Our member fire brigades still send crews with hand lines into warehouses and tunnels where the roof may come down.
We want a remote-controlled tracked robot that carries a water cannon in for them, fed by hose towed from the fire engine.

1. Quantity: 40 a year, at a build cost of no more than €30,000 each. Brigade workshops service them with hand tools.
2. Size: it passes a 900 mm doorway with the cannon facing forward, is at most 1,300 mm long without hoses and 1,200 mm high, and weighs under 260 kg for our tail lifts.
3. Ground clearance between the tracks: at least 60 mm.
4. Water: 20 L/s at 8 bar. The waterway withstands surges of 12 bar, and the nozzle passes a 6.35 mm ball (NFPA 1964).
5. Supply: one or two 65 mm hoses with male G 2½ ends. With one hose, nobody should have to cap the other inlet.
6. Aim: 80° to each side and from level to 80° up, at full flow, with anything from fog to a straight jet. Each full sweep takes at most 10 s, from the remote.
7. It must not tip on level ground, whatever the aim, with the hose dragging at 600 N.
8. Driving: 1 m/s on the flat, and up a 15° ramp with that same hose drag.
9. Recovery: a rescue line may put 1,500 N on one attachment.
10. Endurance: one hour at full power, recharged from our 48 V chargers.
11. On a stop command or a lost radio link, the drives stop and the water is off within 7 s.
12. Surroundings: IP65. It has to cool itself near a fire, even while the cannon is shut.

## Design

**What tries to tip it**

The jet sets the problem. Water at 8 bar leaves at about 40 m/s, so 20 kg/s pushes back with 20 × 40 = 800 N. I design the nozzle's mounting for 900 N. The hose adds 600 N at the inlet.

The cannon has to fire over its own deck, which puts the level jet 0.68 m above the ground. The inlet axis is at 0.505 m. At 900 N the rearward moment is 900 × 0.6785 + 600 × 0.505 = 914 N m.

My first mass allowance is 200 kg. Adding up the pieces gives nearer 230 kg, an estimate that the scales must confirm. With the waterway full, and the centre of mass about 0.40 m ahead of the rear axle, that holds some 920 N m. Six newton-metres is no margin.

Ballast is the obvious cure. In the nose it would soon hold the front down, but it does less sideways. There the weight holds about 800 N m at a lever of 0.35 m, and the same jet, with the hose pulling 40° off the tail, takes 805. A fifth in hand needs 166 / (9.81 × 0.35) = 48 kg more, which breaks the 260 kg limit. Outriggers would have to be folded before every move. So I limit the recoil. A relief valve on the feed pipe opens at 8 bar, without power, and should keep the nozzle under 8.5 bar. That gives 850 N and 880 N m to the rear. To the side it gives 770 N m against about 800.

The controller keeps a further fifth in hand. It sums pressure, aim and slope before each move. On the flat it allows 6.5 bar with the jet level and 8 bar from 11° up. This costs some low-angle flow, which the brief doesn't allow, and if the controller fails, a hose pulling square to the side could tip the robot onto someone. So before release the hose's pull must be brought down to at most 0.15 m above the ground whenever the cannon fires, which leaves 850 × 0.6785 + 600 × 0.15 = 667 N m from any side, a fifth in hand.

**Water round two swivels**

I choose a 50 mm bore. At 20 L/s the water runs at 10 m/s, a velocity head of 0.5 bar. A 40 mm bore would make that 1.3 bar, and there are several bends to pay for.

The short way to build the cannon is pan swivel, elbow, tilt swivel, elbow, nozzle. That leaves the jet 62 + 75 + 62 = 199 mm beside the pan axis, and 850 N there twists the pan with 169 N m. I add a return bend that leads the water out to the left and back, so the jet lies on the centre line and crosses both axes. The drives then move only weight and seal friction, which I put near 10 N m.

Both swivels share their housing, spindle, worm and wheel. The worm has one start and the wheel 36 teeth. At a lead angle of 4.8° the worm holds the aim without a brake. With 40% efficiency the pan motor's 2.8 N m becomes 40 N m, and the tilt motor's 4.5 N m becomes 65. The worm is hardened 420 stainless and the wheel phosphor bronze. Thin-section stainless bearings carry each hollow spindle, and its O-ring runs in a 304 liner.

In the nozzle, water leaves between a 30 mm throat and a conical baffle. The gap is 6.5 mm, 0.15 mm more than the ball needs. Its area is about 546 mm², which at 40 m/s is 21.8 L/s before losses. A sliding sleeve makes fog when drawn back and a straight jet when pushed 40 mm forward.

The two inlets meet in a Y. One rubber-faced clapper swings between them: a single hose throws it over onto the idle side, so there is no cap to forget. A motorised ball valve follows. A small branch ahead of that valve feeds a spray head on the rear hoop, so the robot stays wet with the cannon shut. Automatic drain valves empty the inlet and the elbow under the pan swivel.

The cost limit decides how these pieces are made. The Y, the return bend and the elbows are sand cast in A356. One elbow pattern serves three places, 120 castings a year, too few to repay a die. The castings get draft, and machining only at flanges, sockets, pads and holes. The cover is 2 mm aluminium, folded and welded, so it needs no mould. Only the shoulder pads and the hoop's pod are printed, in PA12.

**Tracks that pull a hose**

On the 15° ramp the slope takes 230 × 9.81 × sin 15° = 584 N and the hose 600 N. I allow 226 N for rolling. Shared by two tracks at the belt's cord radius of 105 mm, that is 74 N m each. A 3.2 N m motor through 30:1 gives about 85 N m, and 100 rpm at the sprocket is 1.1 m/s.

An in-line drive would be simpler. But each motor with its brake and encoder is 204 mm long and the hull is 476 mm wide inside. Two end to end leave 68 mm for both gearboxes. Right-angle gearboxes let the motors lie lengthwise.

At 200 N m peak the belt pulls 1,905 N. Taking twice that for both runs, the overhang puts 1.87 times as much on the outer bearing, about 7.1 kN. A 6007 carries about 10 kN standing.

Three sprung road wheels a side follow the ground. Each rises 13 mm before its arm meets the stop pin. With 19 mm the nose could sink until the belly's front edge stood at about 55 mm, 5 mm too low. One cheek serves all six arms, so the other wheels stop as early, and the ride is harder. The idler slides back 40 mm to let the endless belt on, and a jack screw tensions it.

The hull is a welded tub with a 2.5 mm S355 floor and 4 mm sides, closed by a 6 mm aluminium deck on foam. Laser cutting and folding suit 40 a year and need no tooling.

**Power, leads and stopping**

Two 1 kW motors and the 24 V supply make about 2.4 kW, before the motors' own losses. A 48 V, 60 Ah battery holds 2,880 Wh, or 1.2 h. It stands directly under the hatch, far forward, where its 26 kg helps against tipping.

Stop buttons, remote stop and a link lost for 0.5 s all act on one safety relay. It removes drive torque, sets the brakes and cuts the valve's supply. The valve then shuts on its own capacitor in 5 s. Leads leave the hull through two sealed boxes, pass the cover in grommets, and hang in loops where the cannon moves.

**Putting it together and getting back in**

The hull is welded and coated, then takes the track units, drives and belts. Deck, pipework and cover follow, then the cannon. The electronics are wired on one panel on the bench. The panel goes in through the hatch before the battery, and the hoop goes on near the end. Brake levers and plugs are reached through a rear panel. Changing a track motor still means lifting the deck, with the cannon, pipework, cover and hoop off first. That comes of a low, sealed hull, and the workshops have yet to say whether it will do.

**Against the brief**

One change is not yet in the model: it still has the hose pulling at the height of the inlet. A low anchor needs slack hose between it and the inlet. Still to be worked out and tried are how much slack lets the hose swing to either side without a kink, what keeps it out of the tracks, and what holds the valve shut until the hose is hooked on.

1. Cost: not costed; every piece must be priced against the €30,000 before release. Shared swivels, one elbow pattern and folded sheet serve it. Hand tools: met for routine work, which takes spanners, hexagon keys and circlip pliers; open for the track motors.
2. Size: met. It is 784 mm wide, about 1,180 mm long (1,200 with the tensioners fully out) and 1,059 mm high to the spray head. Panned fully sideways, the nozzle reaches 30 mm past the track. Mass: met at about 230 kg, to be weighed.
3. Clearance: met standing, with 71 mm under the drain's skid. With the front springs fully pressed the robot pitches about its sprockets, and the belly's front edge keeps 76 - 13.3 × 787 / 707 = 61 mm. That is with a new belt and a true hull: welding tolerance and tread wear must be worked out against the 1 mm left, and the arms' slots shortened if they exceed it.
4. Flow: to be tested, since the relief valve holds the feed pipe near 8 bar and the bends after it take part of that. Their loss must be worked out first, and the relief valve set higher to suit. That may lift the nozzle above 8.5 bar and its recoil above 850 N, so the tipping sums must then be done again. Surge: the feed pipe sees 11 MPa at 12 bar; the castings, above all the Y's crotch, are still to be worked out, and a pressure test is due. Ball: not shown. The gap is right as drawn, but an error of 0.17 mm between the barrel's and the stem's lengths would stop the ball, so both need a tolerance or the gap must grow.
5. Supply: met, with two female G 2½ swivels and the clapper.
6. Range: met, 90° each way and 0 to 90° up. Sweeps: met, at 7.8 s, 8.2 s and 8 s for the pattern. Full flow at every aim: missed below 11°. A level jet gets 6.5 bar, about 18 L/s. With the hose's pull taken low it can have 8 bar, at 800 × 0.6785 + 600 × 0.15 = 633 N m.
7. Tipping: missed with the hose square to the side, otherwise to be tested. It holds by calculation only if the mass is right: at 200 kg the weight would hold only about 800 N m to the rear and 700 to the side, and the relief setting would have to come down. It also needs the pump's surplus to stay under 7 L/s. A hose pulling square to the side would take 880 N m against 800 at 8.5 bar, and then only the controller's limits keep it upright.
8. Speed: met, 1.1 m/s. Ramp: torque met with the cannon shut, 74 of 85 N m; grip on wet ground to be tested. Missed while the cannon fires: the drives are then held to 70 N m, so that a snagged hose rolls the robot back. Against the jet's 800 N it would need 74 + 800 × 0.105 / 2 = 116 N m, beyond both that limit and the motors' 85: is climbing with the cannon shut enough?
9. Recovery: to be tested. The lug sees only about 14 MPa, but the 3 mm bar behind it and its welds to the hull need a pull test.
10. Endurance: to be tested. The capacity gives 1.2 h at 2.4 kW, but the motors' losses, which must be worked out, may bring that close to one hour. Recharging: open. There is a 48 V socket fused at 20 A; which plug, voltage and current do your chargers have?
11. Stopping: met for the drives and the cannon by the parts' ratings, 5.5 s after the link drops. Missed for the cooling spray, which has no valve and runs on at 10 L/min. A valve there would leave a stopped robot uncooled near a fire: should the spray run on?
12. IP65 and cooling: to be tested, the painted PA12 pads above all.

design.py (build123d, millimetres) builds the pieces and their assembly, and ends with product, the parts list, where each made piece names the folder of its shop programs. Its other words: bodies: what moves as one, the first standing still; joins: how the copies of a body hold; joints: a tree, each at 0 in the pose drawn; stops: copies that meet at the end of a range; couples: gears, screws, belts and cables; rolls: how it runs on the floor; springs: their two ends; cables: drawn only; order: each copy with the way it comes from, and how far; show: about six seconds of the product at work; along: threaded on before the wire is fixed; yearly: how many are made in a year; spec: the ratings, loads, sizes and flows of such a product; drives: what moves each axis; tools: tool points with their payload. Part 1 of 5:

FILE: design.py
"""Tracked firefighting robot with an electric water monitor. x to its right, y forward, z up."""

import math
from functools import cache

from build123d import *


X, Y, Z = Vector(1, 0, 0), Vector(0, 1, 0), Vector(0, 0, 1)
SIDES = (-1, 1)  # left, right
CUT = Mode.SUBTRACT
UP, DOWN = (Align.CENTER, Align.CENTER, Align.MIN), (Align.CENTER, Align.CENTER, Align.MAX)
PITCH = {3: 0.5, 4: 0.7, 5: 0.8, 6: 1, 8: 1.25, 10: 1.5, 12: 1.75, 16: 2}  # ISO metric coarse
CLEAR = {3: 3.4, 4: 4.5, 5: 5.5, 6: 6.6, 8: 9, 10: 11, 12: 13.5, 16: 18}  # ISO 273 medium
BORE_PRESS, SHAFT_PRESS = 0.02, 0.012  # interference of bearing seats


def both(*points):
    """Each point (x, ...) on the left and on the right."""
    return [(side * p[0], *p[1:]) for p in points for side in SIDES]


def polar(radius, degrees):
    return radius * math.cos(math.radians(degrees)), radius * math.sin(math.radians(degrees))


HULL_T, SIDE_T, HULL_BEND = 2.5, 4, 4
HULL_HALF, HULL_REAR, HULL_FRONT, BELLY_Z = 242, -520, 480, 76
HULL_INSIDE = HULL_HALF - SIDE_T
RIM_Z, RIM_T, RIM_HALF = 362, 8, 262
HULL_LINE = [(HULL_REAR, RIM_Z), (HULL_REAR, 135), (-455, BELLY_Z), (382, BELLY_Z), (HULL_FRONT, 157), (HULL_FRONT, RIM_Z)]
WINDOWS = [(228, -475, -27), (228, 18, 132), (228, 178, 197), (215, 236, 452)]  # openings in the rim: half width, from y, to y
CROSSMEMBER_Y, CROSSMEMBER_H, CROSSMEMBER_T, BULKHEAD_Y, BULKHEAD_T = 168, 53, 3, -18, 4  # they carry the pedestal
GASKET_T, GASKET_GAP, DECK_T = 3, 2, 6  # the screws clamp on rings that lie in the foam
DECK_UNDER = RIM_Z + RIM_T + GASKET_GAP
DECK_Z = DECK_UNDER + DECK_T
DECK_HALF, OUTRIGGER_HALF = 310, 347
DECK_SCREWS = both(*[(252, y) for y in (-290, -170, -50, 120, 235, 320, 400)], (175, -486))
HATCH_HALF, HATCH_Y, HATCH_SEAM = 236, 209, 0.5  # the way to the battery and the electronics
HATCH_SCREWS = both((226, 320), (135, 466), (45, 466), (150, 222), (50, 222))
BONDED_SEALS = {6: (6.7, 11, 1), 8: (8.7, 14, 1), 10: (10.7, 16, 1.5), 16: (16.7, 24, 1.5)}  # bore, outside, thickness
PLATE_T = 5  # frames, cheeks and the other small plates
BAR_Z, BAR_T, BAR_LIP, BAR_SLOT = 300, 3, 30, (306, 320)
STOP_BUTTONS, STOP_HOLE = both((212, 330)), 22.3
SHACKLE_X, SHACKLE_Y, SHACKLE_Z, SHACKLE_LUG_T = 166, -541, 365, 8
CHARGE_AT, ISOLATOR_AT, GAUGE_AT, GAUGE_CUT = (-165, 246), (-118, 246), (-66, 250), (48, 22)
DOOR_HALF, DOOR_Z, DOOR_T, DOOR_CORNER = 232, (141, 280), 3, 24  # the rear panel: the way to the drives, the brakes' levers and the stop buttons
DOOR_Y = HULL_REAR - GASKET_GAP - DOOR_T
DOOR_SCREWS = both((218, 153), (74, 153), (218, 250)) + [(-12, 261), (104, 261)]
VENT_AT, VENT_M, DRAIN_AT, PLUG_HOLE, CLINCH_SHANK = (0, -130), 40, (0, -325), 22, 8.75
DRAIN_SKID, DRAIN_NECK, DRAIN_RECESS, DRAIN_WAY = (52, 5), (30, 11), 26, 6  # the plug lies sunk in a welded skid: diameters and heights
GUARD_HALF, GUARD_TOP, GUARD_T = 322, 532, 10
CAMERA_AT, CAMERA_Z = (268, 530), (-47, 3)  # from the guard's back, so that the lens stays 7 behind its front
CAMERA_EAR_T, CAMERA_EAR_SLOPE, CAMERA_SCREWS = 7, 35, [(43, -8), (43, 8)]

# Fenders and side plates
FENDER_T, FENDER_IN, FENDER_OUT, FENDER_R, FENDER_FRONT = 2, 290, 392, 43, 440
FENDER_Z = DECK_Z + FENDER_T
STRAP_Y, STRAP_X, STRAP_T = (-337, 163), (301, 337), 6
FENDER_SCREWS = [(301, -495), (301, 418)]
ANTENNAS, ANTENNA_NOTCH = [(-330, -380), (-330, -430), (330, -430)], 16.5  # they stand on the deck, in a notch of the fender
SIDE_PLATE_T, SIDE_PLATE_GAP = 3, 10
SIDE_PLATE_ROUNDS = [(-375, 117, 55), (290, 132, 70), (365, 167, 68)]
SIDE_PLATE_SCREWS = [(-195, 150), (30, 128), (258, 112)]

# Running gear; places are (y, z)
TRACK_X, TRACK_W, BELT_T, TREAD_H, CORD = 320, 140, 12, 15, 4
LUGS, LUG_W, LUG_H, LUG_ROOT, LUG_TIP, LUG_PLAY = 37, 30, 20, 26, 14, 1.5  # drive lugs inside the track
SPROCKET_R, ROAD_R, IDLER_R, ROLLER_R, SPROCKET_TEETH = 101, 50, 68, 38, 11
SPROCKET = (-405, TREAD_H + BELT_T + SPROCKET_R)
ROAD_Y, ROAD_Z = (-205, 85, 300), TREAD_H + BELT_T + ROAD_R
IDLER = (410, 190)
TRACK_ROUNDS = [(*SPROCKET, SPROCKET_R), (ROAD_Y[2], ROAD_Z, ROAD_R), (*IDLER, IDLER_R)]
WHEEL_W, GROOVE_W = 68, 34
WHEEL_BEARING, WHEEL_WEB = (20, 42, 12), 17  # 6004, each against the web
FRAME_GAP = 100
FRAME_OUT = FRAME_GAP / 2 + PLATE_T
ARM_L, PIVOT_Z, ARM_WAYS, ARM_SWING, ARM_GAP = 88, 100, (-1, 1, 1), 8.5, 78  # the rear arm trails, the others lead; a wheel rises 13, which leaves 61 under the belly
PIVOTS = [(y - way * ARM_L, PIVOT_Z) for y, way in zip(ROAD_Y, ARM_WAYS)]
PIN_D, TUBE_D, TUBE_L = 16, 26, 97.6
STOP_PIN_D, STOP_PIN_RISE, STOP_PIN_PLAY, STOP_CLIP = 14, 36, 0.7, (12, 23, 1.3)  # DIN 6799: groove, outside, thickness
SPRING_RISE, SPRING_BORE = 72, 25
SPRING, FRONT_SPRING = (5, 9, 12), (6, 7.5, 10)  # wire, coils, preload: 26 N/mm, and 59 N/mm where the track's pull lifts the wheel too
SPRING_L = PIVOTS[1][0] - PIVOTS[0][0] - PLATE_T
ABUTMENT_T = 8  # carries the front spring across the frames, its tabs free in their slots
ABUTMENT_Y = PIVOTS[2][0] - PLATE_T / 2 - SPRING_L - ABUTMENT_T / 2
POSTS, POST_D = [(-245, 165), (-60, 110), (160, 110)], 22
BOSS_L = TRACK_X - FRAME_OUT - HULL_HALF
ROLLER_Y = 42

# Track tensioner: two nuts on a fixed post push a screw and the idler's fork along slots in the frames. All of it
JACK_M, JACK_L, JACK_SLOPE, JACK_POST, JACK_POST_W = 12, 130, 4, 148, 25
IDLER_BACK, IDLER_OUT = 40, 20  # back gives 69 of slack to fit the track, out takes up 34
FORK_GAP, FORK_REACH, FORK_BAR, GUIDE_D = 89, 72, (12, 36), 16
SPANNER_WINDOW = (17, 54)
TENSIONER = Pos(*IDLER) * Rot(0, 0, -JACK_SLOPE)
TENSION_POST = tuple((TENSIONER * Pos(-JACK_POST, 0)).position)[:2]

# Track drive; z runs outward from the hull's side. All of it
DRIVE_BEARING, DRIVE_BEARING_Z, DRIVE_COLLAR = (35, 62, 14), (0, 38), 41  # 6007
DRIVE_PCD, DRIVE_PILOT, DRIVE_FLANGE_D, DRIVE_FLANGE_T, DRIVE_L, DRIVE_SEAL = 92, 70, 108, 10, 62, (35, 47, 7)
DRIVE_RING, SCREW_RING = (72, 2), (9, 1.5)  # O-rings under the flange, round the pilot and round each screw: bore, cord
SCREW_RING_SEAT = (12.5, 1.15)
SHAFT_END_D, SHAFT_Z, KEY_Z, DRIVE_KEY = 28, (-55, 103), (-32, 84), (8, 7, 32, 4)  # key: width, height, length, depth in the shaft
SHAFT_END_FIT = SHAFT_END_D - 0.04  # slides into hub and gearbox
HUB_D, HUB_Z, TOOTH_T, RIM_PCD, RIM_BOSS = 50, (64, 104), 12, 106, 15
TRACK_Z = TRACK_X - HULL_HALF
MOTOR_KEY = (6, 6, 22, 3.5)
GEARBOX, GEARBOX_Z, MOTOR_FACE, MOTOR_PCD, DRIVE_RATIO = 90, -140, 75, 90, 30

BATTERY, BATTERY_Y, TRAY_T, TRAY_FLOOR = (380, 200, 200), 342, 2, 133  # straight under the hatch, as far forward as the nose allows
PAD, PAD_GAP, PAD_X, PAD_Y, STRAP_PAD_X = (60, 40, 6), 4, 145, 55, 55  # foam, squeezed by a third
BATTERY_Z = TRAY_FLOOR + TRAY_T + PAD_GAP
BATTERY_TOP = BATTERY_Z + BATTERY[2]
BATTERY_STRAP_Z, LUG_X, LUG_T = BATTERY_TOP + PAD_GAP, 207, 6
GRIP_X, GRIP_WELL, GRIP_D = 135, (70, 125, 55), 16
BATTERY_PLUG, BATTERY_PLUG_Y, BATTERY_WELL = (72, 36, 40), -62, 22
BATTERY_LEADS = {"minus": -10, "data": -27}
PANEL_HALF, PANEL_Z, PANEL_T, PANEL_SCREWS = 211, (86, 354), 6, both((196, 93), (115, 249))  # screwed from the front; it tips forward and leaves by the hatch
BOARD, BOARD_AT, BOARD_RISE, BOARD_HOLES = (200, 120, 1.6), (0, 152), 10, (190, 110)
CABLE_WINDOW, CABLE_WINDOW_AT = (44, 84, 12), (200, 302)
MODULES = {  # width, length, height, and where each copy is: on the panel as seen from the front, the two fuses on the battery's strap, the two boxes on the deck
    "driver": (100, 140, 48, [(160, 172), (-160, 172)]),
    "radio": (58, 100, 36, [(2, 285)]),
    "video": (44, 60, 26, [(-148, 306)]),
    "converter": (74, 110, 40, [(-69, 285)]),
    "contactor": (60, 66, 72, [(68, 285)]),
    "relay": (45, 82, 90, [(134, 298)]),
    "fuse": (36, 60, 19, [(0, 115)]),
    "charge fuse": (26, 50, 19, [(0, -115)]),
    "junction": (70, 100, 44, both((188, -330))),  # the left one is the fuse box
}
WALL_MODULES, STRAP_MODULES = list(MODULES)[:6], list(MODULES)[6:8]
EAR, EAR_T, SOCKET_H = 14, 3, 8
SOCKETS = {  # keyed sockets and studs on top of each module; the fuses have theirs in the side, at a height and a place along it
    "driver": {"plus": (-30, -50), "minus": (-10, -50), "bus in": (15, -50), "bus out": (35, -50), "motor": (-20, 30), "encoder": (20, 45), "torque off": (0, 5)},
    "converter": {"in": (0, 40), "board": (-15, -40), "relay": (15, -40)},
    "relay": {"left stop": (11, 10), "right stop": (11, 30), "supply": (-11, -10), "board": (11, -10), "coil": (-11, 10), "radio": (-11, 30), "left driver": (11, -30),
              "right driver": (-11, -30)},
    "radio": {"board": (-14, -36), "stop": (14, 12), "aerial": (-14, 38), "satellite": (14, 38)},
    "video": {"board": (0, -20), "left cameras": (11, 0), "right cameras": (-11, 0), "aerial 1": (11, 20), "aerial 2": (-11, 20)},
    "fuse": {"in": (8, -18), "out": (8, 18)},
    "charge fuse": {"in": (8, 14), "out": (8, -14)},
    "contactor": {"in": (-18, -22), "out": (18, -22), "coil": (-18, 0), "aux": (18, 0), "minus": (0, 22)},
    "junction": {name: (0, y) for name, y in zip(("pan", "tilt", "pressure", "pattern", "lamp"), range(36, -37, -18))},
}
GLANDS, DECK_SOCKET = [(-26, 18), (26, 18), (-26, 33), (12, 33), (26, 33)], 40  # in each end of a junction box, and under it
BOARD_PLUGS = {"supply": (74, 46), "monitor": (32, 46), "left lights": (-16, 46), "right lights": (-54, 46), "video": (-86, 43), "bus": (-88, 24), "radio": (-88, 2), "relay": (-88, -24),
               "fuses": (-64, 22)}

# Waterway joints: a spigot with an O-ring in a counterbore, and four M6 screws. Inside
BORE, SPIGOT_D, SPIGOT_L, SOCKET_L, RING_CORD, RING_GROOVE = 50, 60, 9, 10, 2.5, 3.3
SPIGOT_FIT, SWIVEL_FIT, SPINDLE_FIT = SPIGOT_D - 0.1, SPIGOT_D - 0.2, SPIGOT_D - 0.3  # at rest, turned by hand, turning on bearings
RING_ROOT = SPIGOT_D - 4
TURNING_RING, TURNING_GROOVE = (55.25, 2.62), (55.5, 3.5)  # where a spigot turns its ring is squeezed by 14 % only: bore and cord, root and width
LINER_D, LINER_PRESS = 64, 0.05  # stainless, where the spindles' rings run
FLANGE_D, FLANGE_T, FLANGE_GRIP, FLANGE_PCD = 118, 12, 11, 104
FLANGE_HOLES = [polar(FLANGE_PCD / 2, a) for a in (60, 120, 240, 300)]
CAST_D, CAST_BORE, DRAFT = 72, 54, 1.5
ELBOW_LEG, ELBOW_R, ELBOW_BOSS = 62, 45, 32
PORT_M, PORT_PITCH = 16, 1.5

# Inlet, valve and feed
INLET_Z = 505
VALVE_Y, VALVE_L = -285, 100  # the valve stands under the tower
FORK_L, FORK_ANGLE, BRANCH_L, BRANCH_D, BRANCH_SOCKET = 200, 40, 80, 84, 37
FORK_D, FORK_BORE, BRANCH_BORE = 92, 72, 68  # the clapper swings in these bores
COLLAR_D, COLLAR_L, LEAD_IN = 64, 25, 30  # the swivel's O-ring passes the set screws' holes free in this wider bore, and a cone leads it into its own
INLET_TAP_Y, INLET_TAP_Z, INLET_PAD_Y, INLET_PAD_Z, INLET_PAD_X, INLET_FLAT = -70, 42, -112, -44, 22, 39
HOSE_THREAD, HOSE_PITCH = 75.184, 2.309  # G 2 1/2, ISO 228
SWIVEL_L, SWIVEL_FOOT = 67, 0.5 - BRANCH_SOCKET
HOSE_GASKET_Z, HOSE_GASKET_T, HOSE_BORE, SQUEEZE = 40, 6, 60, 0.5
CLAPPER_D, CLAPPER_T, CLAPPER_TAB, CLAPPER_EYE, CLAPPER_POCKET = 56, 8, 20, 4.8, (15, 22.4)  # it shuts the idle inlet on the foot of its swivel
FACING_T, FACING_SQUEEZE, FACING_WASHER = 2, 0.25, (44, 1.5)
CLAPPER_SEAT = BRANCH_L + SWIVEL_FOOT - CLAPPER_T / 2 - FACING_T + FACING_SQUEEZE  # from the fork's centre to the middle of the shut clapper
CLAPPER_Y, CLAPPER_ARM = -FORK_L - CLAPPER_SEAT / polar(1, FORK_ANGLE)[0], CLAPPER_SEAT * math.tan(math.radians(FORK_ANGLE))
CLAPPER_SWING = 180 - 2 * FORK_ANGLE
HINGE_M, HINGE_THREAD, HINGE_SHANK, HINGE_D, HINGE_TOP, HINGE_HEAD = 8, 12, 6.2, 4, 21, (13, 6)  # the clapper's pin
SUMP_BOSS, HINGE_BOSS = (28, -50), (18, -36)  # under the fork, for a drain valve and for that pin: diameter, z of the face
SPANNER_HOLES, SPANNER_HOLE, SPANNER_Z, SWIVEL_D = 6, (8, 7), 22, 88  # for a hook spanner, DIN 1810 B
SHOE_Z, SHOE_R, SHOE_T, SHOE_W, SHOE_ARC = -12, 28.8, 3, 14, 160
BRACKET_T, BRACKET_SCREWS = 4, both((100, -486))
FEED_D, FEED_WALL = 60.3, 3
RELIEF_THREAD, RELIEF_PITCH = 33.249, 2.309  # G 1, ISO 228
RELIEF_AT, RELIEF_DIP, RELIEF_SEAT, RELIEF_BORE = -15, 25, 52, 25  # on the feed pipe's left: from its middle, below level, from its axis
RELIEF_SPOUT, SPILL_D, SPILL_AT = (36, 56, 25), 32, (40, 412)  # its outlet's height, reach and turn; the spill hose, and where it passes the inlet's bracket
PAN_Y, BASE_Z, BASE_D, BASE_T, BASE_PCD = 75, 542, 185, 14, 145  # DN65 PN16 flange, EN 1092
BASE_BOLTS = both(polar(BASE_PCD / 2, 67.5), polar(BASE_PCD / 2, -22.5))  # four of that flange's eight holes, none of them under the worm's block
PEDESTAL_TOP_T, PEDESTAL_FOOT_T, PEDESTAL_HALF, PEDESTAL_WALL = 16, 8, 68, 4
PEDESTAL_SCREWS = both((92, PAN_Y - 75), (92, PAN_Y + 75))
FEED_Z = BASE_Z - PEDESTAL_TOP_T - ELBOW_LEG
FEED_RUN = PAN_Y - ELBOW_LEG - VALVE_Y - VALVE_L / 2 - 2 * FLANGE_T
FEED_SLOPE = math.degrees(math.atan2(INLET_Z - FEED_Z, FEED_RUN))
BASE_H, PORT_Z, PORT_R, PORT_ANGLES = 46, 31, 55, (165, 250)

# Pan and tilt swivels; z runs from the housing's inlet face. Inside
HOUSING_L, SPINDLE_UNDER, SPINDLE_FACE, PILOT_H = 58.5, 59, 75, 2
SPINDLE_TAP = 10.5  # the flange's holes are blind, so that the weather ring runs on an unbroken face
LOWER_BEARING, LOWER_Z, UPPER_BEARING, UPPER_Z = (60, 78, 10), 5, (80, 100, 10), 47
UPPER_SEAT = UPPER_BEARING[1] + 0.02  # a slide fit: no tool reaches this ring under the spindle's flange
WEATHER_RING, WEATHER_GROOVE, WEEP = (106, 2.5), (105.7, 112.3, 1.65), 4  # the ring keeps spray out; a leak leaves by the weep slot
CHAMBER_D, CHAMBER_Z = 96.8, 18
MODULE, WHEEL_TEETH, WORM_D, WORM_Z, WHEEL_FACE, BACKLASH = 2.5, 36, 30, 31, 20, 0.2
WHEEL_D, GAP_D = 96, WORM_D + 2.5 * MODULE  # the wheel is throated: its gaps curve round the worm with this diameter at their roots, so that the teeth touch it along a line
WORM_Y = -(MODULE * WHEEL_TEETH + WORM_D) / 2
LEAD = math.pi * MODULE  # at 4.8 degrees, so the worm holds the aim
WORM_HALF, WORM_THREAD_HALF, WORM_SHANK, WORM_BEARING, WORM_BORE = 50, 14, 22, (17, 40, 12), 36  # 6203
BLOCK, MOTOR_PLATE_PITCH, GEAR_MOTOR_PCD, GEAR_MOTOR_PILOT, GEAR_MOTOR_KEY = 48, 37, 35, 22, (3, 3, 14, 1.8)
WHEEL_KEY, WHEEL_KEY_Z, WHEEL_BORE = (5, 5, 22, 3), 28, LOWER_BEARING[0] + 0.12  # the wheel slides over the lower bearing's seat
PLATE_RELIEF = (26, 0.5)  # the plates bear on the outer rings only
SENSOR_R, SENSOR_ANGLE, OVERRUN = 74.5, 16, 3  # a trip bolt stands before a sensor at each end of the range, and meets the stop lug so many degrees further
TRIP_ANGLES = (SENSOR_ANGLE, 180 - SENSOR_ANGLE, 270 + SENSOR_ANGLE)
TRIP_Z, TRIP_HEAD, STOP_LUG_T, STOP_LUG_SCREWS = 65, 10, 12, both((5, -77))
BEND_SPAN, BEND_SLOPE, BEND_X = 136, 20, -86
HOUSING_HOLES = [polar(FLANGE_PCD / 2, a - BEND_SLOPE) for a in (60, 120, 240, 300)]
COLUMN_Z = BASE_Z + BASE_H + SPINDLE_FACE + ELBOW_LEG
TILT_Y, TILT_Z = PAN_Y + polar(BEND_SPAN, -BEND_SLOPE)[0], COLUMN_Z + polar(BEND_SPAN, -BEND_SLOPE)[1]
ELEVATION = 12

# Nozzle; z runs along the jet from its flange. Its mouth and its inside
BARREL_D, BARREL_L, BARREL_BORE, THROAT, TAPER_Z, SPIDER_Z, SPIDER_T = 72, 160, 46, 30, (100, 128), 10, 10
BARREL_FIT, BARREL_RING, BARREL_RING_Z, BARREL_RING_ROOT = BARREL_D - 0.6, (67, 2.5), 138, BARREL_D - 4.3
GUIDE_RING, GUIDE_RING_Z = (9.7, 1.5), (69, 151)  # the sleeve rides on these two alone: width, thickness
GUIDE_ROOT = BARREL_D - 2 * GUIDE_RING[1] - 0.1
STEM_D, BAFFLE_GAP, BAFFLE_D, BAFFLE_L, BAFFLE_CONE = 12, 6.5, 44, 13, 120  # the gap passes 20 L/s at 8 bar, and the 6.35 ball of NFPA 1964
BAFFLE_Z = round(BARREL_L + (BAFFLE_GAP - (THROAT - STEM_D) / 2 * polar(1, BAFFLE_CONE / 2)[0]) / polar(1, BAFFLE_CONE / 2)[1], 1)
SLEEVE_Z, SLEEVE_D, HEAD_Z, HEAD_D, MOUTH_D, SLEEVE_END, FOG_TEETH, STROKE = 22, 82, 135, 124, 100, 190, 12, 40
YOKE_T, ACTUATOR_Y, LAMP_ARM_Y, LAMP_ARM_HALF, NOZZLE_LAMP = 6, 68, -76, 30, (128, 162)
ACTUATOR_SCREWS, LUG_SCREWS = both((9, ACTUATOR_Y)), both((9, 52))

# Cover, tower, hoop and lamps
COVER_T, COVER_R = 2, 4
TRAY_HALF, TRAY_LEAN, TRAY_Z, COVER_REAR, COVER_FOOT = 280, 3, 432, -506, DECK_Z + 0.5
CORNER_X, CORNER_Y = 252, -486  # the tray's rear corners are cut off from this x on its end to this y on its wall
SPINE_Z, SPINE_HALF, SPINE_FOOT, HUMP_Z = 572, 63, 205, 556
COVER_SCREWS = both((240, -125), (240, -185), (255, -245), (255, -322))
WASHER_T = 1.6
STANDOFF_L, PAD_SEAT, PAD_SEAM, PAD_WALL = 50, 10, -216, 3  # stand-offs and walls
TRAY_UNDER = DECK_Z + STANDOFF_L
PAD_EDGE_R = 1  # the rear pads' thin edges along the spine
LID_X, LID_FRONT, LID_SUNK, LID_EDGE, LID_PLAY = (140, 226), -240, 2.5, 4, 0.3  # each lid slides out backward in two grooves
HAND_HOLE = (464, 224, -440, -250)  # under each lid, over a junction box: from a height on the spine to an x, from y to y
MONITOR_HOLE, ACTUATOR_HOLE, VALVE_ACTUATOR = 194, (104, 104), (84, 94, 150)
GROMMET_D, HARNESS_D, HARNESS_AT, LIGHT_LEAD_AT = 22, 32, (100, 2), (-36, -392)  # cable ways
FRONT_LEAD_X, SIDE_LEAD_Y, LEAD_Z = 95, -415, 400
TOWER_STEP, TOWER_TOP, TOWER_SCREWS, BEACONS = 132, 243, both((34, 62), (34, -62)), [(-24, 14), (26, 0)]
TOWER_LUGS, TOWER_LUG = both((57, 66), (57, -66)), (22, 12)  # a lug at each corner of the step: diameter, half height
TOWER_WALL = 4.5
CARRIER_T, REAR_LIGHT_AT, REAR_CAMERA_AT, CARRIER_SCREW = 4, (0, -455), (102, -455), (38, -478)
LATCH_X, KEEPER_Z = 212, 432
LATCH_W, LATCH_T, LATCH_TAIL, LATCH_REACH, LATCH_PIVOT, LATCH_SCREWS = 18, 1, -31, 17, 6.2, (-8, -17)  # toggle latch 50; x runs from its pivot to the keeper
BAIL_D, BAIL_PIVOT, KEEPER_SCREWS = 2, (-5, 4.6), [(7, -5), (7, 5)]
HOOP_X, HOOP_Y, HOOP_TUBE, HOOP_R, HOOP_TOP = 256, -428, (25, 60, 2.5), 132, 1014
HOOP_BOLTS, HOOP_SPACER_L, HOOP_SPACER_D, HOOP_FOOT_T = both((HOOP_X, -470), (HOOP_X, -372)), 72, 28, 10
HOOP_Z = DECK_Z + HOOP_SPACER_L + HOOP_FOOT_T
SPRINKLER_STUD, SPRINKLER_ELBOW_Z, SPRINKLER_ELBOW_WAY = 40, -48, 30  # from the top of the hoop; the way that its hose leaves
PUCK_X, POD_SCREW_X, POD_H, POD_LEAD = -78, 38, 42, (70, 14)
LAMP_RISE, RISER_L, FRONT_LAMPS, SIDE_LIGHTS, SIREN_AT = 68, 20, both((200, 428)), both((204, 235)), (-100, 392)


# ---------------------------------------------------------------- sketches and features that many pieces use

def frame(origin, z_dir=Z, x_dir=None):
    """A place whose z looks along z_dir."""
    z_dir = Vector(z_dir)
    return Plane(origin, x_dir=x_dir or (Y if abs(z_dir.X) > 0.9 else X - z_dir * z_dir.dot(X) / z_dir.length ** 2), z_dir=z_dir).location


def outline(*corners, plane=Plane.XY):
    """A sketch through corners (u, v) or (u, v, radius)."""
    with BuildSketch(plane) as sketch:
        with BuildLine():
            Polyline(*[c[:2] for c in corners], close=True)
        make_face()
        for corner in corners:
            if len(corner) > 2:
                fillet(sketch.vertices().sort_by_distance((*corner[:2], 0))[0], corner[2])
    return sketch.sketch


def symmetric(*corners, plane=Plane.XY):
    """The same for an outline that is given by its right half, from the bottom up."""
    return outline(*corners, *[(-c[0], *c[1:]) for c in reversed(corners)], plane=plane)


def section(*corners):
    """The half section of a turned piece, through corners (diameter, z) or (diameter, z, chamfer)."""
    with BuildSketch(Plane.XZ) as sketch:
        with BuildLine():
            Polyline(*[(c[0] / 2, c[1]) for c in corners], close=True)
        make_face()
        for corner in corners:
            if len(corner) > 2:
                chamfer(sketch.vertices().sort_by_distance((corner[0] / 2, corner[1], 0))[0], corner[2])
    return sketch.sketch


def bent(line, t, radius, plane):
    """The edge of a bent sheet: one face follows the line, and the metal lies to its left."""
    points = [Vector(p) for p in line]
    lefts = [Z.cross((b - a).normalized()) for a, b in zip(points, points[1:])]
    near, far = [], []
    for point, before, after in zip(points, lefts[:1] + lefts, lefts + lefts[-1:]):
        other, turn = point + (before + after) * t / (1 + before.dot(after)), before.cross(after).Z
        radii = [(), ()] if abs(turn) < 1e-9 else [(radius + t,), (radius,)][:: 1 if turn > 0 else -1]
        near.append((point.X, point.Y, *radii[0]))
        far.append((other.X, other.Y, *radii[1]))
    return outline(*near, *reversed(far), plane=plane)


def band(rounds, grow=0):
    """The closed line round circles (u, v, radius), which are listed anticlockwise."""
    normals = [math.degrees(math.atan2(b[1] - a[1], b[0] - a[0]) - math.acos((a[2] - b[2]) / math.dist(a[:2], b[:2]))) for a, b in zip(rounds, rounds[1:] + rounds[:1])]
    edges = []
    for k, (a, b) in enumerate(zip(rounds, rounds[1:] + rounds[:1])):
        on = lambda circle, angle: Vector(circle[:2]) + Vector(polar(circle[2] + grow, angle))
        wrap = (normals[k] - normals[k - 1]) % 360
        edges += [Edge.make_three_point_arc(on(a, normals[k - 1]), on(a, normals[k - 1] + wrap / 2), on(a, normals[k])), Edge.make_line(on(a, normals[k]), on(b, normals[k]))]
    return edges


def wrapped(rounds, grow=0):
    """The sketch inside that line."""
    return Face(Wire(band(rounds, grow)))


def rod(d, z0, z1, mode=Mode.ADD):
    with Locations((0, 0, min(z0, z1))):
        Cylinder(d / 2, abs(z1 - z0), align=UP, mode=mode)


def slab(xs, ys, zs, mode=Mode.ADD):
    with Locations((min(xs), min(ys), min(zs))):
        Box(*[abs(b - a) for a, b in (xs, ys, zs)], align=Align.MIN, mode=mode)


def hexagon(across, z0, z1, mode=Mode.ADD):
    extrude(outline(*[polar(across / math.sqrt(3), 60 * k) for k in range(6)], plane=Plane.XY.offset(z0)), amount=z1 - z0, dir=Z, mode=mode)


def holes(d, places, reach=60):
    """Through holes along the z of each place."""
    with Locations(*places):
        Cylinder(d / 2, 2 * reach, mode=CUT)


def tapped(m, depth, places, pitch=None):
    """Blind tapped holes into the face at each place; the drill goes 2.5 pitches further."""
    pitch = pitch or PITCH[m]
    with Locations(*places):
        rod(m, -depth, 1, CUT)
        rod(m - pitch, -depth - 2.5 * pitch, 0, CUT)


def ends(z0, z1):
    """The two end faces of a shaft."""
    return [frame((0, 0, z0), -Z), frame((0, 0, z1))]


def ring_groove(z, root=RING_ROOT, width=RING_GROOVE):
    revolve(section((root, z - width / 2), (root + 8, z - width / 2), (root + 8, z + width / 2), (root, z + width / 2)), Axis.Z, mode=CUT)


def keyway(key, d, z):
    """A shaft's keyway to DIN 6885, on its +x side."""
    with BuildSketch(Plane((d / 2 - key[3], 0, z), x_dir=Z, z_dir=X)) as slot:
        SlotOverall(key[2], key[0])
    extrude(slot.sketch, amount=key[1], mode=CUT)


def hub_keyway(key, d, z0, z1):
    slab((0, d / 2 + key[1] - key[3] + 0.3), (-key[0] / 2, key[0] / 2), (z0, z1), CUT)


# ---------------------------------------------------------------- hull

def drive_holes():
    return [(SPROCKET[0] + u, SPROCKET[1] + v) for u, v in (polar(DRIVE_PCD / 2, 45 + 90 * k) for k in range(4))]


def rim_sketch():
    ears = [y for _, y in HOOP_BOLTS]
    with BuildSketch() as sketch:
        add(symmetric((RIM_HALF, HULL_REAR), (RIM_HALF, min(ears) - 30), (HOOP_X + 18, min(ears) - 18), (HOOP_X + 18, max(ears) + 18), (RIM_HALF, max(ears) + 30),
                      (RIM_HALF, HULL_FRONT)))
        for half, y0, y1 in WINDOWS:
            with Locations((0, (y0 + y1) / 2)):
                RectangleRounded(2 * half, y1 - y0, 8, mode=CUT)
        with Locations(*SIDE_LIGHTS):  # room for their screws
            Circle(12, mode=CUT)
    return sketch.sketch


def on_rear(*points, y=HULL_REAR):
    return [frame((x, y, z), -Y) for x, z in points]


def door_opening():
    """Stepped up on the left, where the socket, the isolator and the gauge reach in."""
    half, low = DOOR_HALF - 28, DOOR_Z[0] + 24
    return outline((-half, low, 10), (half, low, 10), (half, 249, 10), (-28, 249, 4), (-28, 268, 6), (-half + 12, 268, 6), (-half, 256, 6))


def door_sketch():
    return symmetric((DOOR_HALF, DOOR_Z[0], 6), (DOOR_HALF, DOOR_Z[1] - DOOR_CORNER, 6), (DOOR_HALF - DOOR_CORNER, DOOR_Z[1], 6))


def make_hull_floor():
    with BuildPart() as floor:
        extrude(bent(HULL_LINE, HULL_T, HULL_BEND, Plane.YZ), amount=HULL_INSIDE, both=True)
        holes(40, on_rear(*STOP_BUTTONS))
        extrude(on_rear((0, 0))[0] * door_opening(), amount=HULL_T, both=True, mode=CUT)
        holes(CLINCH_SHANK, on_rear(*DOOR_SCREWS), 10)
        holes(DRAIN_NECK[0] + 0.3, [(*DRAIN_AT, BELLY_Z)], 10)
    return floor.part


DRAIN_WAY_Z = HULL_T + DRAIN_WAY / 2


def make_drain_boss():
    """Rubble rides over its cone; a cross hole lets the bilge out down to the floor."""
    (skid, drop), (neck, top) = DRAIN_SKID, DRAIN_NECK
    with BuildPart() as boss:
        revolve(section((DRAIN_RECESS, -drop), (DRAIN_RECESS + 10, -drop), (skid, -2), (skid, 0), (neck, 0), (neck, top, 0.8), (PORT_M, top), (PORT_M, 0), (DRAIN_RECESS, 0)), Axis.Z)
        holes(DRAIN_WAY, [frame((0, 0, DRAIN_WAY_Z), Y)])
    return boss.part


def make_rear_panel():
    with BuildPart() as panel:
        extrude(door_sketch(), amount=-DOOR_T, dir=Z)
        holes(CLEAR[6], DOOR_SCREWS)
        holes(28.3, [CHARGE_AT])
        holes(STOP_HOLE, [ISOLATOR_AT])
        with Locations(GAUGE_AT):
            Box(GAUGE_CUT[0] + 0.4, GAUGE_CUT[1] + 0.4, 20, mode=CUT)
    return panel.part


def make_rear_panel_gasket():
    with BuildPart() as gasket:
        extrude(door_sketch(), amount=GASKET_T, dir=Z)
        extrude(door_opening(), amount=GASKET_T, dir=Z, mode=CUT)
        holes(11.5, DOOR_SCREWS)
    return gasket.part


def make_hull_side():
    with BuildPart() as side:
        extrude(outline(HULL_LINE[0], *[(*p, HULL_BEND + HULL_T) for p in HULL_LINE[1:-1]], HULL_LINE[-1]), amount=SIDE_T, dir=Z)
        holes(DRIVE_PILOT + 0.4, [SPROCKET])
        holes(CLEAR[8], drive_holes())
        holes(CLEAR[10], [*POSTS, TENSION_POST])
    return side.part


def make_hull_rim():
    with BuildPart() as rim:
        extrude(rim_sketch(), amount=RIM_T)
        holes(6, DECK_SCREWS + BRACKET_SCREWS + HATCH_SCREWS)
        holes(8, PEDESTAL_SCREWS)
        holes(CLEAR[10], HOOP_BOLTS)
    return rim.part


def make_deck_gasket():
    with BuildPart() as gasket:
        extrude(rim_sketch(), amount=GASKET_T)
        holes(11.5, DECK_SCREWS + BRACKET_SCREWS + HATCH_SCREWS)  # tight, so that the rings stay in
        holes(19.2, PEDESTAL_SCREWS + HOOP_BOLTS)
    return gasket.part


def make_crossmember():
    with BuildPart() as member:
        extrude(symmetric((HULL_INSIDE, -CROSSMEMBER_H), (HULL_INSIDE, 0)), amount=CROSSMEMBER_T, dir=Z)
    return member.part


def make_hull_boss():
    with BuildPart() as boss:
        revolve(section((CLEAR[10], 0), (32, 0), (32, BOSS_L, 0.5), (CLEAR[10], BOSS_L)), Axis.Z)
    return boss.part


def make_hull_lug():
    reach = HULL_INSIDE - LUG_X
    with BuildPart() as lug:
        extrude(outline((-10, -14, 6), (reach, -22), (reach, 22), (-10, 14, 6)), amount=-LUG_T, dir=Z)
        holes(6, [(0, 0)])
    return lug.part


def make_battery_tray():
    """A pan with four low walls, welded on its two bearers."""
    half_x, half_y, wall = BATTERY[0] / 2 + 1 + TRAY_T, BATTERY[1] / 2 + 1 + TRAY_T, 22
    with BuildPart() as tray:
        extrude(bent([(-half_x, wall), (-half_x, 0), (half_x, 0), (half_x, wall)], TRAY_T, 2, Plane.XZ), amount=half_y - 12, both=True)
        extrude(bent([(-half_y, wall), (-half_y, 0), (half_y, 0), (half_y, wall)], TRAY_T, 2, Plane.YZ), amount=half_x - 12, both=True)
        with BuildSketch():
            RectangleRounded(2 * PAD_X - PAD[0] - 20, 2 * PAD_Y + PAD[1], 20)
        extrude(amount=TRAY_T, mode=CUT)
    return tray.part


def make_tray_bearer():
    """Stands on the belly and on the slope of the nose."""
    y0, y1 = BATTERY_Y - PAD_Y - PAD[1], BATTERY_Y + PAD_Y + PAD[1]
    inside = offset(outline(*HULL_LINE), -HULL_T, mode=Mode.PRIVATE)
    with BuildPart() as bearer:
        extrude(outline((y0, 0), (y1, 0), (y1, TRAY_FLOOR), (y0, TRAY_FLOOR)), amount=HULL_T / 2, both=True)
        extrude(inside, amount=HULL_T, both=True, mode=Mode.INTERSECT)
        holes(20, [(HULL_LINE[3][0] - 3, BELLY_Z + 4)])  # clears the bend, and lets water through
    return bearer.part


def make_rear_bar():
    lip, corner = polar(BAR_LIP, -110), 16
    with BuildPart() as bar:
        extrude(bent([(lip[0], BAR_Z + lip[1]), (0, BAR_Z), (0, FENDER_Z)], BAR_T, 6, Plane.YZ), amount=FENDER_OUT - corner, both=True)
        extrude(symmetric((FENDER_OUT, BAR_Z + 3, corner), (FENDER_OUT, FENDER_Z), plane=Plane.XZ), amount=BAR_T, dir=-Y)
        extrude(symmetric((FENDER_OUT, 0), (FENDER_OUT, FENDER_Z, FENDER_R + FENDER_T), plane=Plane.XZ), amount=40, both=True, mode=Mode.INTERSECT)
        holes(STOP_HOLE, on_rear(*STOP_BUTTONS, y=0))
        with BuildSketch(Plane.XZ):
            with Locations(*both(BAR_SLOT)):
                SlotOverall(70, 7)
        extrude(amount=BAR_T, mode=CUT)
    return bar.part


def make_shackle_lug():
    reach = HULL_REAR - BAR_T - SHACKLE_Y
    with BuildPart() as lug:
        extrude(outline((reach, -12), (reach, 12), (-12, 12, 11), (-12, -12, 11)), amount=SHACKLE_LUG_T / 2, both=True)
        holes(10.5, [(0, 0)])
    return lug.part


def make_front_guard():
    with BuildPart() as guard:
        extrude(symmetric((GUARD_HALF - 60, 325, 10), (GUARD_HALF, 372, 10), (GUARD_HALF - 6, GUARD_TOP, 8), (GUARD_HALF - 29, GUARD_TOP, 8), (GUARD_HALF - 38, 420, 10),
                          (GUARD_HALF - 70, 390, 10)), amount=GUARD_T, dir=Z)
        holes(6, both(*[tuple((Pos(CAMERA_AT) * Rot(0, 0, -CAMERA_EAR_SLOPE) * Pos(p)).position) for p in CAMERA_SCREWS]))
    return guard.part


def module_screws(*names):
    return [(x, y + way * (MODULES[name][1] + EAR) / 2) for name in names for x, y in MODULES[name][3] for way in SIDES]


def make_deck():
    with BuildPart() as deck:
        with BuildSketch():
            add(symmetric((DECK_HALF, HULL_REAR), (DECK_HALF, FENDER_FRONT - 8, 8), (RIM_HALF, FENDER_FRONT - 8, 8), (RIM_HALF, HULL_FRONT), (HATCH_HALF, HULL_FRONT),
                          (HATCH_HALF, HATCH_Y, 8)))
            for y0, y1 in ((ANTENNAS[1][1] - 20, STRAP_Y[0] + 16), (STRAP_Y[1] - 16, STRAP_Y[1] + 16)):  # outriggers under the fenders
                with Locations((0, (y0 + y1) / 2)):
                    RectangleRounded(2 * OUTRIGGER_HALF, y1 - y0, 6)
        extrude(amount=DECK_T)
        holes(CLEAR[6], DECK_SCREWS + BRACKET_SCREWS)
        holes(CLEAR[8], PEDESTAL_SCREWS)
        holes(CLEAR[10], HOOP_BOLTS)
        holes(DECK_SOCKET + 0.4, MODULES["junction"][3])
        holes(VENT_M + 0.4, [VENT_AT])
        holes(4, module_screws("junction"))
        holes(6, both(*FENDER_SCREWS, *[(x, y) for x in STRAP_X for y in STRAP_Y]) + COVER_SCREWS)
        holes(12.5, ANTENNAS)
    return deck.part


def make_hatch():
    half = HATCH_HALF - HATCH_SEAM
    with BuildPart() as hatch:
        extrude(symmetric((half, HATCH_Y + HATCH_SEAM, 8), (half, HULL_FRONT - HATCH_SEAM)), amount=DECK_T, dir=Z)
        holes(CLEAR[6], HATCH_SCREWS)
        holes(CLEAR[8], FRONT_LAMPS + SIDE_LIGHTS + [SIREN_AT])
    return hatch.part


def board_holes():
    return [(x * BOARD_HOLES[0] / 2, y * BOARD_HOLES[1] / 2) for x in (-1, 0, 1) for y in SIDES]


BOARD_POSTS = [(BOARD_AT[0] + x, BOARD_AT[1] + y) for x, y in board_holes()]


def make_bulkhead():
    """A portal whose two posts stand under the pedestal."""
    foot, post = BELLY_Z + HULL_T, BOARD[0] / 2 + 4
    with BuildPart() as wall:
        with BuildSketch():
            add(symmetric((HULL_INSIDE - 10, foot), (HULL_INSIDE, foot + 10), (HULL_INSIDE, RIM_Z)))
            with Locations(*both(CABLE_WINDOW_AT)):
                RectangleRounded(*CABLE_WINDOW, mode=CUT)
            add(symmetric((post, foot + 13, 6), (post, RIM_Z - 28, 12)), mode=CUT)
            with Locations(*both((173, 175))):
                RectangleRounded(98, 138, 12, mode=CUT)
        extrude(amount=-BULKHEAD_T)
        holes(CLINCH_SHANK, PANEL_SCREWS)
    return wall.part


def make_electronics_panel():
    """Fitted out and wired on the bench; stands on its two feet against the bulkhead, and spreads the drivers' heat."""
    foot, notch = BELLY_Z + HULL_T, (CABLE_WINDOW_AT[0] - CABLE_WINDOW[0] / 2 - 5, CABLE_WINDOW_AT[1] - CABLE_WINDOW[1] / 2 - 5)
    with BuildPart() as panel:
        with BuildSketch():
            add(symmetric((PANEL_HALF - 44, PANEL_Z[0]), (PANEL_HALF - 40, foot), (PANEL_HALF, foot, 3), (PANEL_HALF, notch[1], 6), (*notch, 4), (notch[0], PANEL_Z[1], 6)))
            with Locations(BOARD_AT):
                RectangleRounded(BOARD_HOLES[0] - 16, BOARD_HOLES[1] - 16, 12, mode=CUT)
        extrude(amount=-PANEL_T)
        holes(CLEAR[6], PANEL_SCREWS)
        holes(4, module_screws(*WALL_MODULES))
        holes(3, BOARD_POSTS)
    return panel.part


def make_controller_board():
    with BuildPart() as board:
        Box(*BOARD, align=UP)
        holes(3.2, board_holes())
    return board.part


def make_battery_strap():
    """It carries the main fuse and the charge fuse, straight under the hatch."""
    with BuildPart() as strap:
        extrude(symmetric((LUG_X + 7, -20, 6), (LUG_X + 7, 20, 6)), amount=LUG_T, dir=Z)
        holes(CLEAR[6], both((LUG_X, 0)))
        holes(4, [Rot(0, 0, 90) * Pos(p) for p in module_screws(*STRAP_MODULES)])
    return strap.part


def make_battery_pad():
    with BuildPart() as pad:
        Box(*PAD)
    return pad.part


def fender(side):
    ys = [y for x, y in ANTENNAS if x * side > 0]
    x1, y0, y1 = abs(ANTENNAS[0][0]) + ANTENNA_NOTCH, min(ys) - ANTENNA_NOTCH, max(ys) + ANTENNA_NOTCH
    with BuildPart() as sheet:
        extrude(bent([(FENDER_OUT, BAR_Z), (FENDER_OUT, FENDER_Z), (FENDER_IN, FENDER_Z)], FENDER_T, FENDER_R, Plane.XZ.offset(-FENDER_FRONT)), amount=FENDER_FRONT - HULL_REAR,
                dir=-Y)
        extrude(outline((-60, BAR_Z - 1), (-60, BAR_Z), (FENDER_FRONT - 20, 322), (FENDER_FRONT, 333), (FENDER_FRONT, BAR_Z - 1), plane=Plane.YZ), amount=FENDER_OUT, dir=X,
                mode=CUT)
        holes(CLEAR[6], [(x, y, FENDER_Z) for x, y in FENDER_SCREWS + [(x, y) for x in STRAP_X for y in STRAP_Y]])
        extrude(outline((FENDER_IN, y0), (x1, y0, 6), (x1, y1, 6), (FENDER_IN, y1), plane=Plane.XY.offset(FENDER_Z)), amount=2 * FENDER_T, dir=-Z, mode=CUT)
        if side < 0:
            mirror(about=Plane.YZ, mode=Mode.REPLACE)
    return sheet.part


def make_left_fender():
    return fender(-1)


def make_right_fender():
    return fender(1)


def make_fender_strap():
    with BuildPart() as strap:
        extrude(outline((STRAP_X[0] - 10, -14, 5), (STRAP_X[1] + 20, -11, 8), (STRAP_X[1] + 20, 11, 8), (STRAP_X[0] - 10, 14, 5)), amount=STRAP_T, dir=Z)
        holes(CLEAR[6], [(x, 0) for x in STRAP_X])
    return strap.part


# ---------------------------------------------------------------- running gear

def roller_centre():
    """The return roller touches the upper run from below."""
    run = band(TRACK_ROUNDS, -ROLLER_R)[-1]
    a, b = run @ 0, run @ 1
    return ROLLER_Y, a.Y + (b.Y - a.Y) * (ROLLER_Y - a.X) / (b.X - a.X)


def track_places(shift=0.0):
    """A place at each pitch, on the track's inner face: x along it, y inward."""
    edges = band(TRACK_ROUNDS, CORD)
    edges, places = edges[1:] + edges[:1], []
    for k in range(LUGS):
        run, rest = (k + shift) * sum(e.length for e in edges) / LUGS, list(edges)
        while run > rest[0].length:
            run -= rest.pop(0).length
        way = rest[0] % (run / rest[0].length)
        places.append(frame(rest[0] @ (run / rest[0].length) + Z.cross(way) * CORD, Z, way))
    return places

def make_track():
    """Curved tread bars reach from each edge in turn to just past the middle."""
    edge = TRACK_W / 2
    bar = [(-22, edge), (-5, edge), (-4, 44), (4, 22), (22, 2), (12, -8), (-10, 14), (-20, 40)]
    with BuildPart() as track:
        extrude(wrapped(TRACK_ROUNDS, BELT_T), amount=edge, both=True)
        for side, shift in ((1, 0), (-1, 0.5)):
            tread = extrude(outline(*[(u, side * v) for u, v in bar], plane=Plane.XZ.offset(BELT_T - 6)), amount=TREAD_H + 6, dir=-Y, mode=Mode.PRIVATE)
            with Locations(*track_places(shift)):
                add(tread)
        extrude(wrapped(TRACK_ROUNDS, BELT_T + TREAD_H), amount=edge, both=True, mode=Mode.INTERSECT)
        extrude(wrapped(TRACK_ROUNDS), amount=edge, both=True, mode=CUT)
        lug = extrude(symmetric((LUG_ROOT / 2, -3), (LUG_ROOT / 2, 0), (LUG_TIP / 2, LUG_H)), amount=LUG_W / 2, both=True, mode=Mode.PRIVATE)
        with Locations(*track_places()):
            add(lug)
    return track.part


def make_track_frame():
    nose, slot = IDLER[0] + IDLER_OUT + 6, IDLER_BACK + IDLER_OUT + 20
    with BuildPart() as plate:
        with BuildSketch():
            add(outline((-264, 140, 15), (-140, 80, 20), (260, 80, 30), (nose, 163, 10), (nose, 213, 10), (300, 239, 30), (225, 239, 30), (ROLLER_Y, 226), (-264, 190, 15)))
            with Locations(TENSIONER * Pos(slot / 2 - IDLER_BACK, 0)):
                SlotCenterToCenter(slot, GUIDE_D + 0.3, mode=CUT)
            with Locations(*[TENSIONER * Pos(side * (JACK_POST_W + SPANNER_WINDOW[0] + 1) / 2 - JACK_POST, 0) for side in SIDES]):
                RectangleRounded(*SPANNER_WINDOW, 4, mode=CUT)  # a spanner reaches both nuts from outboard
            with Locations((ABUTMENT_Y, PIVOT_Z + SPRING_RISE)):
                Rectangle(ABUTMENT_T + 0.2, 20.2, mode=CUT)
            with Locations((-62, 168), (162, 180)):
                RectangleRounded(88, 62, 14, mode=CUT)
            with Locations((80, 122), (314, 143)):
                SlotOverall(70, 34, mode=CUT)
            with Locations((46, 163), (-152, 168)):
                SlotOverall(62, 26, mode=CUT)
        extrude(amount=PLATE_T)
        holes(CLEAR[10], [*POSTS, TENSION_POST])
        holes(CLEAR[8], [*PIVOTS, roller_centre()])
        holes(STOP_PIN_D + 0.2, [(y, z + STOP_PIN_RISE) for y, z in PIVOTS])
        holes(5, SIDE_PLATE_SCREWS)
    return plate.part


def make_side_plate():
    bottom = SIDE_PLATE_ROUNDS[0][1] - SIDE_PLATE_ROUNDS[0][2]
    with BuildPart() as plate:
        with BuildSketch():
            add(wrapped(SIDE_PLATE_ROUNDS))
            with Locations(*[(y, bottom) for y in ROAD_Y[:2]]):
                SlotOverall(104, 52, rotation=90, mode=CUT)
        extrude(amount=SIDE_PLATE_T)
        holes(CLEAR[5], SIDE_PLATE_SCREWS)
    return plate.part


def make_frame_post():
    half = FRAME_GAP / 2
    with BuildPart() as post:
        revolve(section((0, -half), (POST_D, -half, 0.5), (POST_D, half, 0.5), (0, half)), Axis.Z)
        tapped(10, 22, ends(-half, half))
    return post.part


def make_tension_post():
    """Square, so that the jack nuts clamp on its flats."""
    half = FRAME_GAP / 2
    with BuildPart() as post:
        Box(JACK_POST_W, JACK_POST_W, FRAME_GAP)
        tapped(10, 22, ends(-half, half))
        holes(CLEAR[JACK_M], [frame((0, 0, 0), X)])
    return post.part


def make_fork_bar():
    with BuildPart() as bar:
        Box(*FORK_BAR, FORK_GAP)
        holes(JACK_M, [frame((0, 0, 0), X)])
    return bar.part


def make_fork_leg():
    with BuildPart() as leg:
        extrude(outline((-FORK_REACH - FORK_BAR[0], -FORK_BAR[1] / 2), (-FORK_REACH, -FORK_BAR[1] / 2), (13, -13, 11), (13, 13, 11), (-FORK_REACH, FORK_BAR[1] / 2),
                        (-FORK_REACH - FORK_BAR[0], FORK_BAR[1] / 2)), amount=PLATE_T, dir=Z)
        holes(10.2, [(0, 0)])
    return leg.part


def make_pivot_pin():
    half = FRAME_GAP / 2
    with BuildPart() as pin:
        revolve(section((0, -half), (PIN_D - 0.06, -half, 0.8), (PIN_D - 0.06, half, 0.8), (0, half)), Axis.Z)
        tapped(8, 18, ends(-half, half))
    return pin.part


def make_stop_pin():
    """Slides in last, when the arm has been pressed up against its spring."""
    end, (root, _, t) = FRAME_OUT + 5, STOP_CLIP
    with BuildPart() as pin:
        revolve(section((0, -end), (STOP_PIN_D, -end, 1), (STOP_PIN_D, end, 1), (0, end)), Axis.Z)
        for side in SIDES:
            ring_groove(side * (FRAME_OUT + 0.3 + t / 2), root, t + 0.05)
    return pin.part


AXLE = (ARM_L, ROAD_Z - PIVOT_Z)  # in the arm's own plane, about its pivot


def make_arm_cheek():
    """The stop pin runs free in the slot, and meets only its ends."""
    short = math.degrees((STOP_PIN_PLAY - 0.1) / STOP_PIN_RISE)
    with BuildPart() as cheek:
        with BuildSketch():
            add(wrapped([(0, 0, 20), (*AXLE, 14), (0, SPRING_RISE + 10, 13)]))
            SlotArc(CenterArc((0, 0), STOP_PIN_RISE, 90 - ARM_SWING + short, ARM_SWING - 2 * short, mode=Mode.PRIVATE), STOP_PIN_D + 2 * STOP_PIN_PLAY, mode=CUT)
        extrude(amount=PLATE_T)
        holes(TUBE_D + 0.2, [(0, 0)])
        holes(8.2, [AXLE])
    return cheek.part


def make_arm_tube():
    half = TUBE_L / 2
    with BuildPart() as tube:
        revolve(section((PIN_D + 2, -half, 0.5), (TUBE_D, -half, 0.5), (TUBE_D, half, 0.5), (PIN_D + 2, half, 0.5)), Axis.Z)
    return tube.part


def make_spring_seat():
    with BuildPart() as seat:
        Box(ARM_GAP, 40, PLATE_T)
        holes(12.2, [(0, 0)])
    return seat.part


def make_spring_abutment():
    with BuildPart() as plate:
        Box(FRAME_GAP - 0.2, 40, ABUTMENT_T)
        Box(2 * FRAME_OUT, 20, ABUTMENT_T)
        holes(12.2, [(0, 0)])
    return plate.part


def make_spring_spigot():
    d = SPRING_BORE - 1.5
    with BuildPart() as spigot:
        revolve(section((0, 1 - PLATE_T), (12, 1 - PLATE_T, 0.5), (12, 0), (d, 0), (d, 10, 2), (0, 10)), Axis.Z)
    return spigot.part


def make_spring():
    return ring(SPRING_BORE, SPRING_BORE + 2 * SPRING[0], 0, SPRING_L)


def make_front_spring():
    return ring(SPRING_BORE, SPRING_BORE + 2 * FRONT_SPRING[0], 0, SPRING_L)


def wheel(radius, groove_d):
    """Two rims astride the drive lugs. A bearing goes in from each side against the web, and a circlip closes each bore."""
    half, gap, seat, clip = WHEEL_W / 2, GROOVE_W / 2, WHEEL_BEARING[1] - BORE_PRESS, WHEEL_WEB + WHEEL_BEARING[2]
    with BuildPart() as part:
        revolve(section((seat, -half, 0.8), (2 * radius, -half, 2), (2 * radius, -gap), (groove_d, -gap), (groove_d, gap), (2 * radius, gap), (2 * radius, half, 2), (seat, half, 0.8),
                        (seat, WHEEL_WEB), (37, WHEEL_WEB), (37, -WHEEL_WEB), (seat, -WHEEL_WEB)), Axis.Z)
        for side in SIDES:
            rod(44.5, side * clip, side * (clip + 1.85), CUT)  # DIN 472
    return part.part


def make_road_wheel():
    return wheel(ROAD_R, 56)


def make_idler():
    return wheel(IDLER_R, 72)


def axle(length, m):
    d, half = WHEEL_BEARING[0] + SHAFT_PRESS, length / 2
    with BuildPart() as part:
        revolve(section((0, -half), (d, -half, 0.8), (d, -WHEEL_WEB), (25, -WHEEL_WEB), (25, WHEEL_WEB), (d, WHEEL_WEB), (d, half, 0.8), (0, half)), Axis.Z)
        tapped(m, 18, ends(-half, half))
    return part.part


def make_wheel_axle():
    return axle(ARM_GAP, 8)


def make_idler_axle():
    return axle(FORK_GAP, 10)


def make_return_roller():
    half, rim, gap, bore = FRAME_GAP / 2 - 0.5, WHEEL_W / 2, GROOVE_W / 2, PIN_D + 0.2
    with BuildPart() as roller:
        revolve(section((bore, -half), (26, -half), (26, -rim), (2 * ROLLER_R, -rim, 2), (2 * ROLLER_R, -gap), (32, -gap), (32, gap), (2 * ROLLER_R, gap), (2 * ROLLER_R, rim, 2),
                        (26, rim), (26, half), (bore, half)), Axis.Z)
    return roller.part


# ---------------------------------------------------------------- track drive

def make_drive_housing():
    """The shaft slides in with both bearings on it: their outer rings stand still under the load, and sit in an H7 bore."""
    seat, floor = DRIVE_BEARING[1] + 0.02, DRIVE_BEARING_Z[1] + DRIVE_BEARING[2]
    with BuildPart() as housing:
        revolve(section((seat, -8, 0.8), (DRIVE_PILOT, -8, 0.8), (DRIVE_PILOT, 0), (DRIVE_FLANGE_D, 0), (DRIVE_FLANGE_D, DRIVE_FLANGE_T, 0.5), (74, DRIVE_FLANGE_T),
                        (74, DRIVE_L, 1.5), (DRIVE_SEAL[1], DRIVE_L, 0.8), (DRIVE_SEAL[1], floor), (seat, floor)), Axis.Z)
        rod(65, -2.15, 0, CUT)  # DIN 472
        revolve(section((DRIVE_RING[0] - 0.5, 0), (DRIVE_RING[0] + 5.1, 0), (DRIVE_RING[0] + 5.1, 1.5), (DRIVE_RING[0] - 0.5, 1.5)), Axis.Z, mode=CUT)
        with PolarLocations(DRIVE_PCD / 2, 4, 45):
            Hole(CLEAR[8] / 2)
            rod(SCREW_RING_SEAT[0], 0, SCREW_RING_SEAT[1], CUT)
    return housing.part


def make_drive_shaft():
    d, collar = DRIVE_BEARING[0] + SHAFT_PRESS, (DRIVE_BEARING[2], DRIVE_BEARING_Z[1])
    with BuildPart() as shaft:
        revolve(section((0, SHAFT_Z[0]), (SHAFT_END_FIT, SHAFT_Z[0], 1), (SHAFT_END_FIT, -4), (d, -4, 0.5), (d, collar[0]), (DRIVE_COLLAR, collar[0]), (DRIVE_COLLAR, collar[1]), (d, collar[1]),
                        (d, HUB_Z[0], 0.5), (SHAFT_END_FIT, HUB_Z[0]), (SHAFT_END_FIT, SHAFT_Z[1], 1), (0, SHAFT_Z[1])), Axis.Z)
        for z in KEY_Z:
            keyway(DRIVE_KEY, SHAFT_END_D, z)
        tapped(10, 22, [frame((0, 0, SHAFT_Z[1]))])
    return shaft.part


def make_sprocket_hub():
    shoulder = TRACK_Z - TOOTH_T / 2
    with BuildPart() as hub:
        revolve(section((SHAFT_END_D, HUB_Z[0], 0.5), (60, HUB_Z[0], 1), (60, shoulder), (HUB_D, shoulder), (HUB_D, HUB_Z[1], 1), (SHAFT_END_D, HUB_Z[1], 0.5)), Axis.Z)
        hub_keyway(DRIVE_KEY, SHAFT_END_D, *HUB_Z)
    return hub.part


def make_sprocket_plate():
    """Each gap is full enough for a lug to roll in and out."""
    half = LUG_ROOT / 2 + LUG_PLAY
    gap = symmetric((half, -3), (half, 12, 10), (LUG_TIP / 2 + 3, LUG_H + LUG_PLAY, 4))
    with BuildPart() as plate:
        with BuildSketch():
            Circle(SPROCKET_R - 1)
            with Locations(*[Rot(0, 0, k * 360 / SPROCKET_TEETH) * Pos(0, -SPROCKET_R) for k in range(SPROCKET_TEETH)]):
                add(gap, mode=CUT)
            Circle(HUB_D / 2 + 0.1, mode=CUT)
            with PolarLocations(RIM_PCD / 2, 4, 45):
                Circle(CLEAR[8] / 2, mode=CUT)
            with PolarLocations(RIM_PCD / 2, 4):
                SlotOverall(56, 32, rotation=90, mode=CUT)
        extrude(amount=TOOTH_T / 2, both=True)
    return plate.part
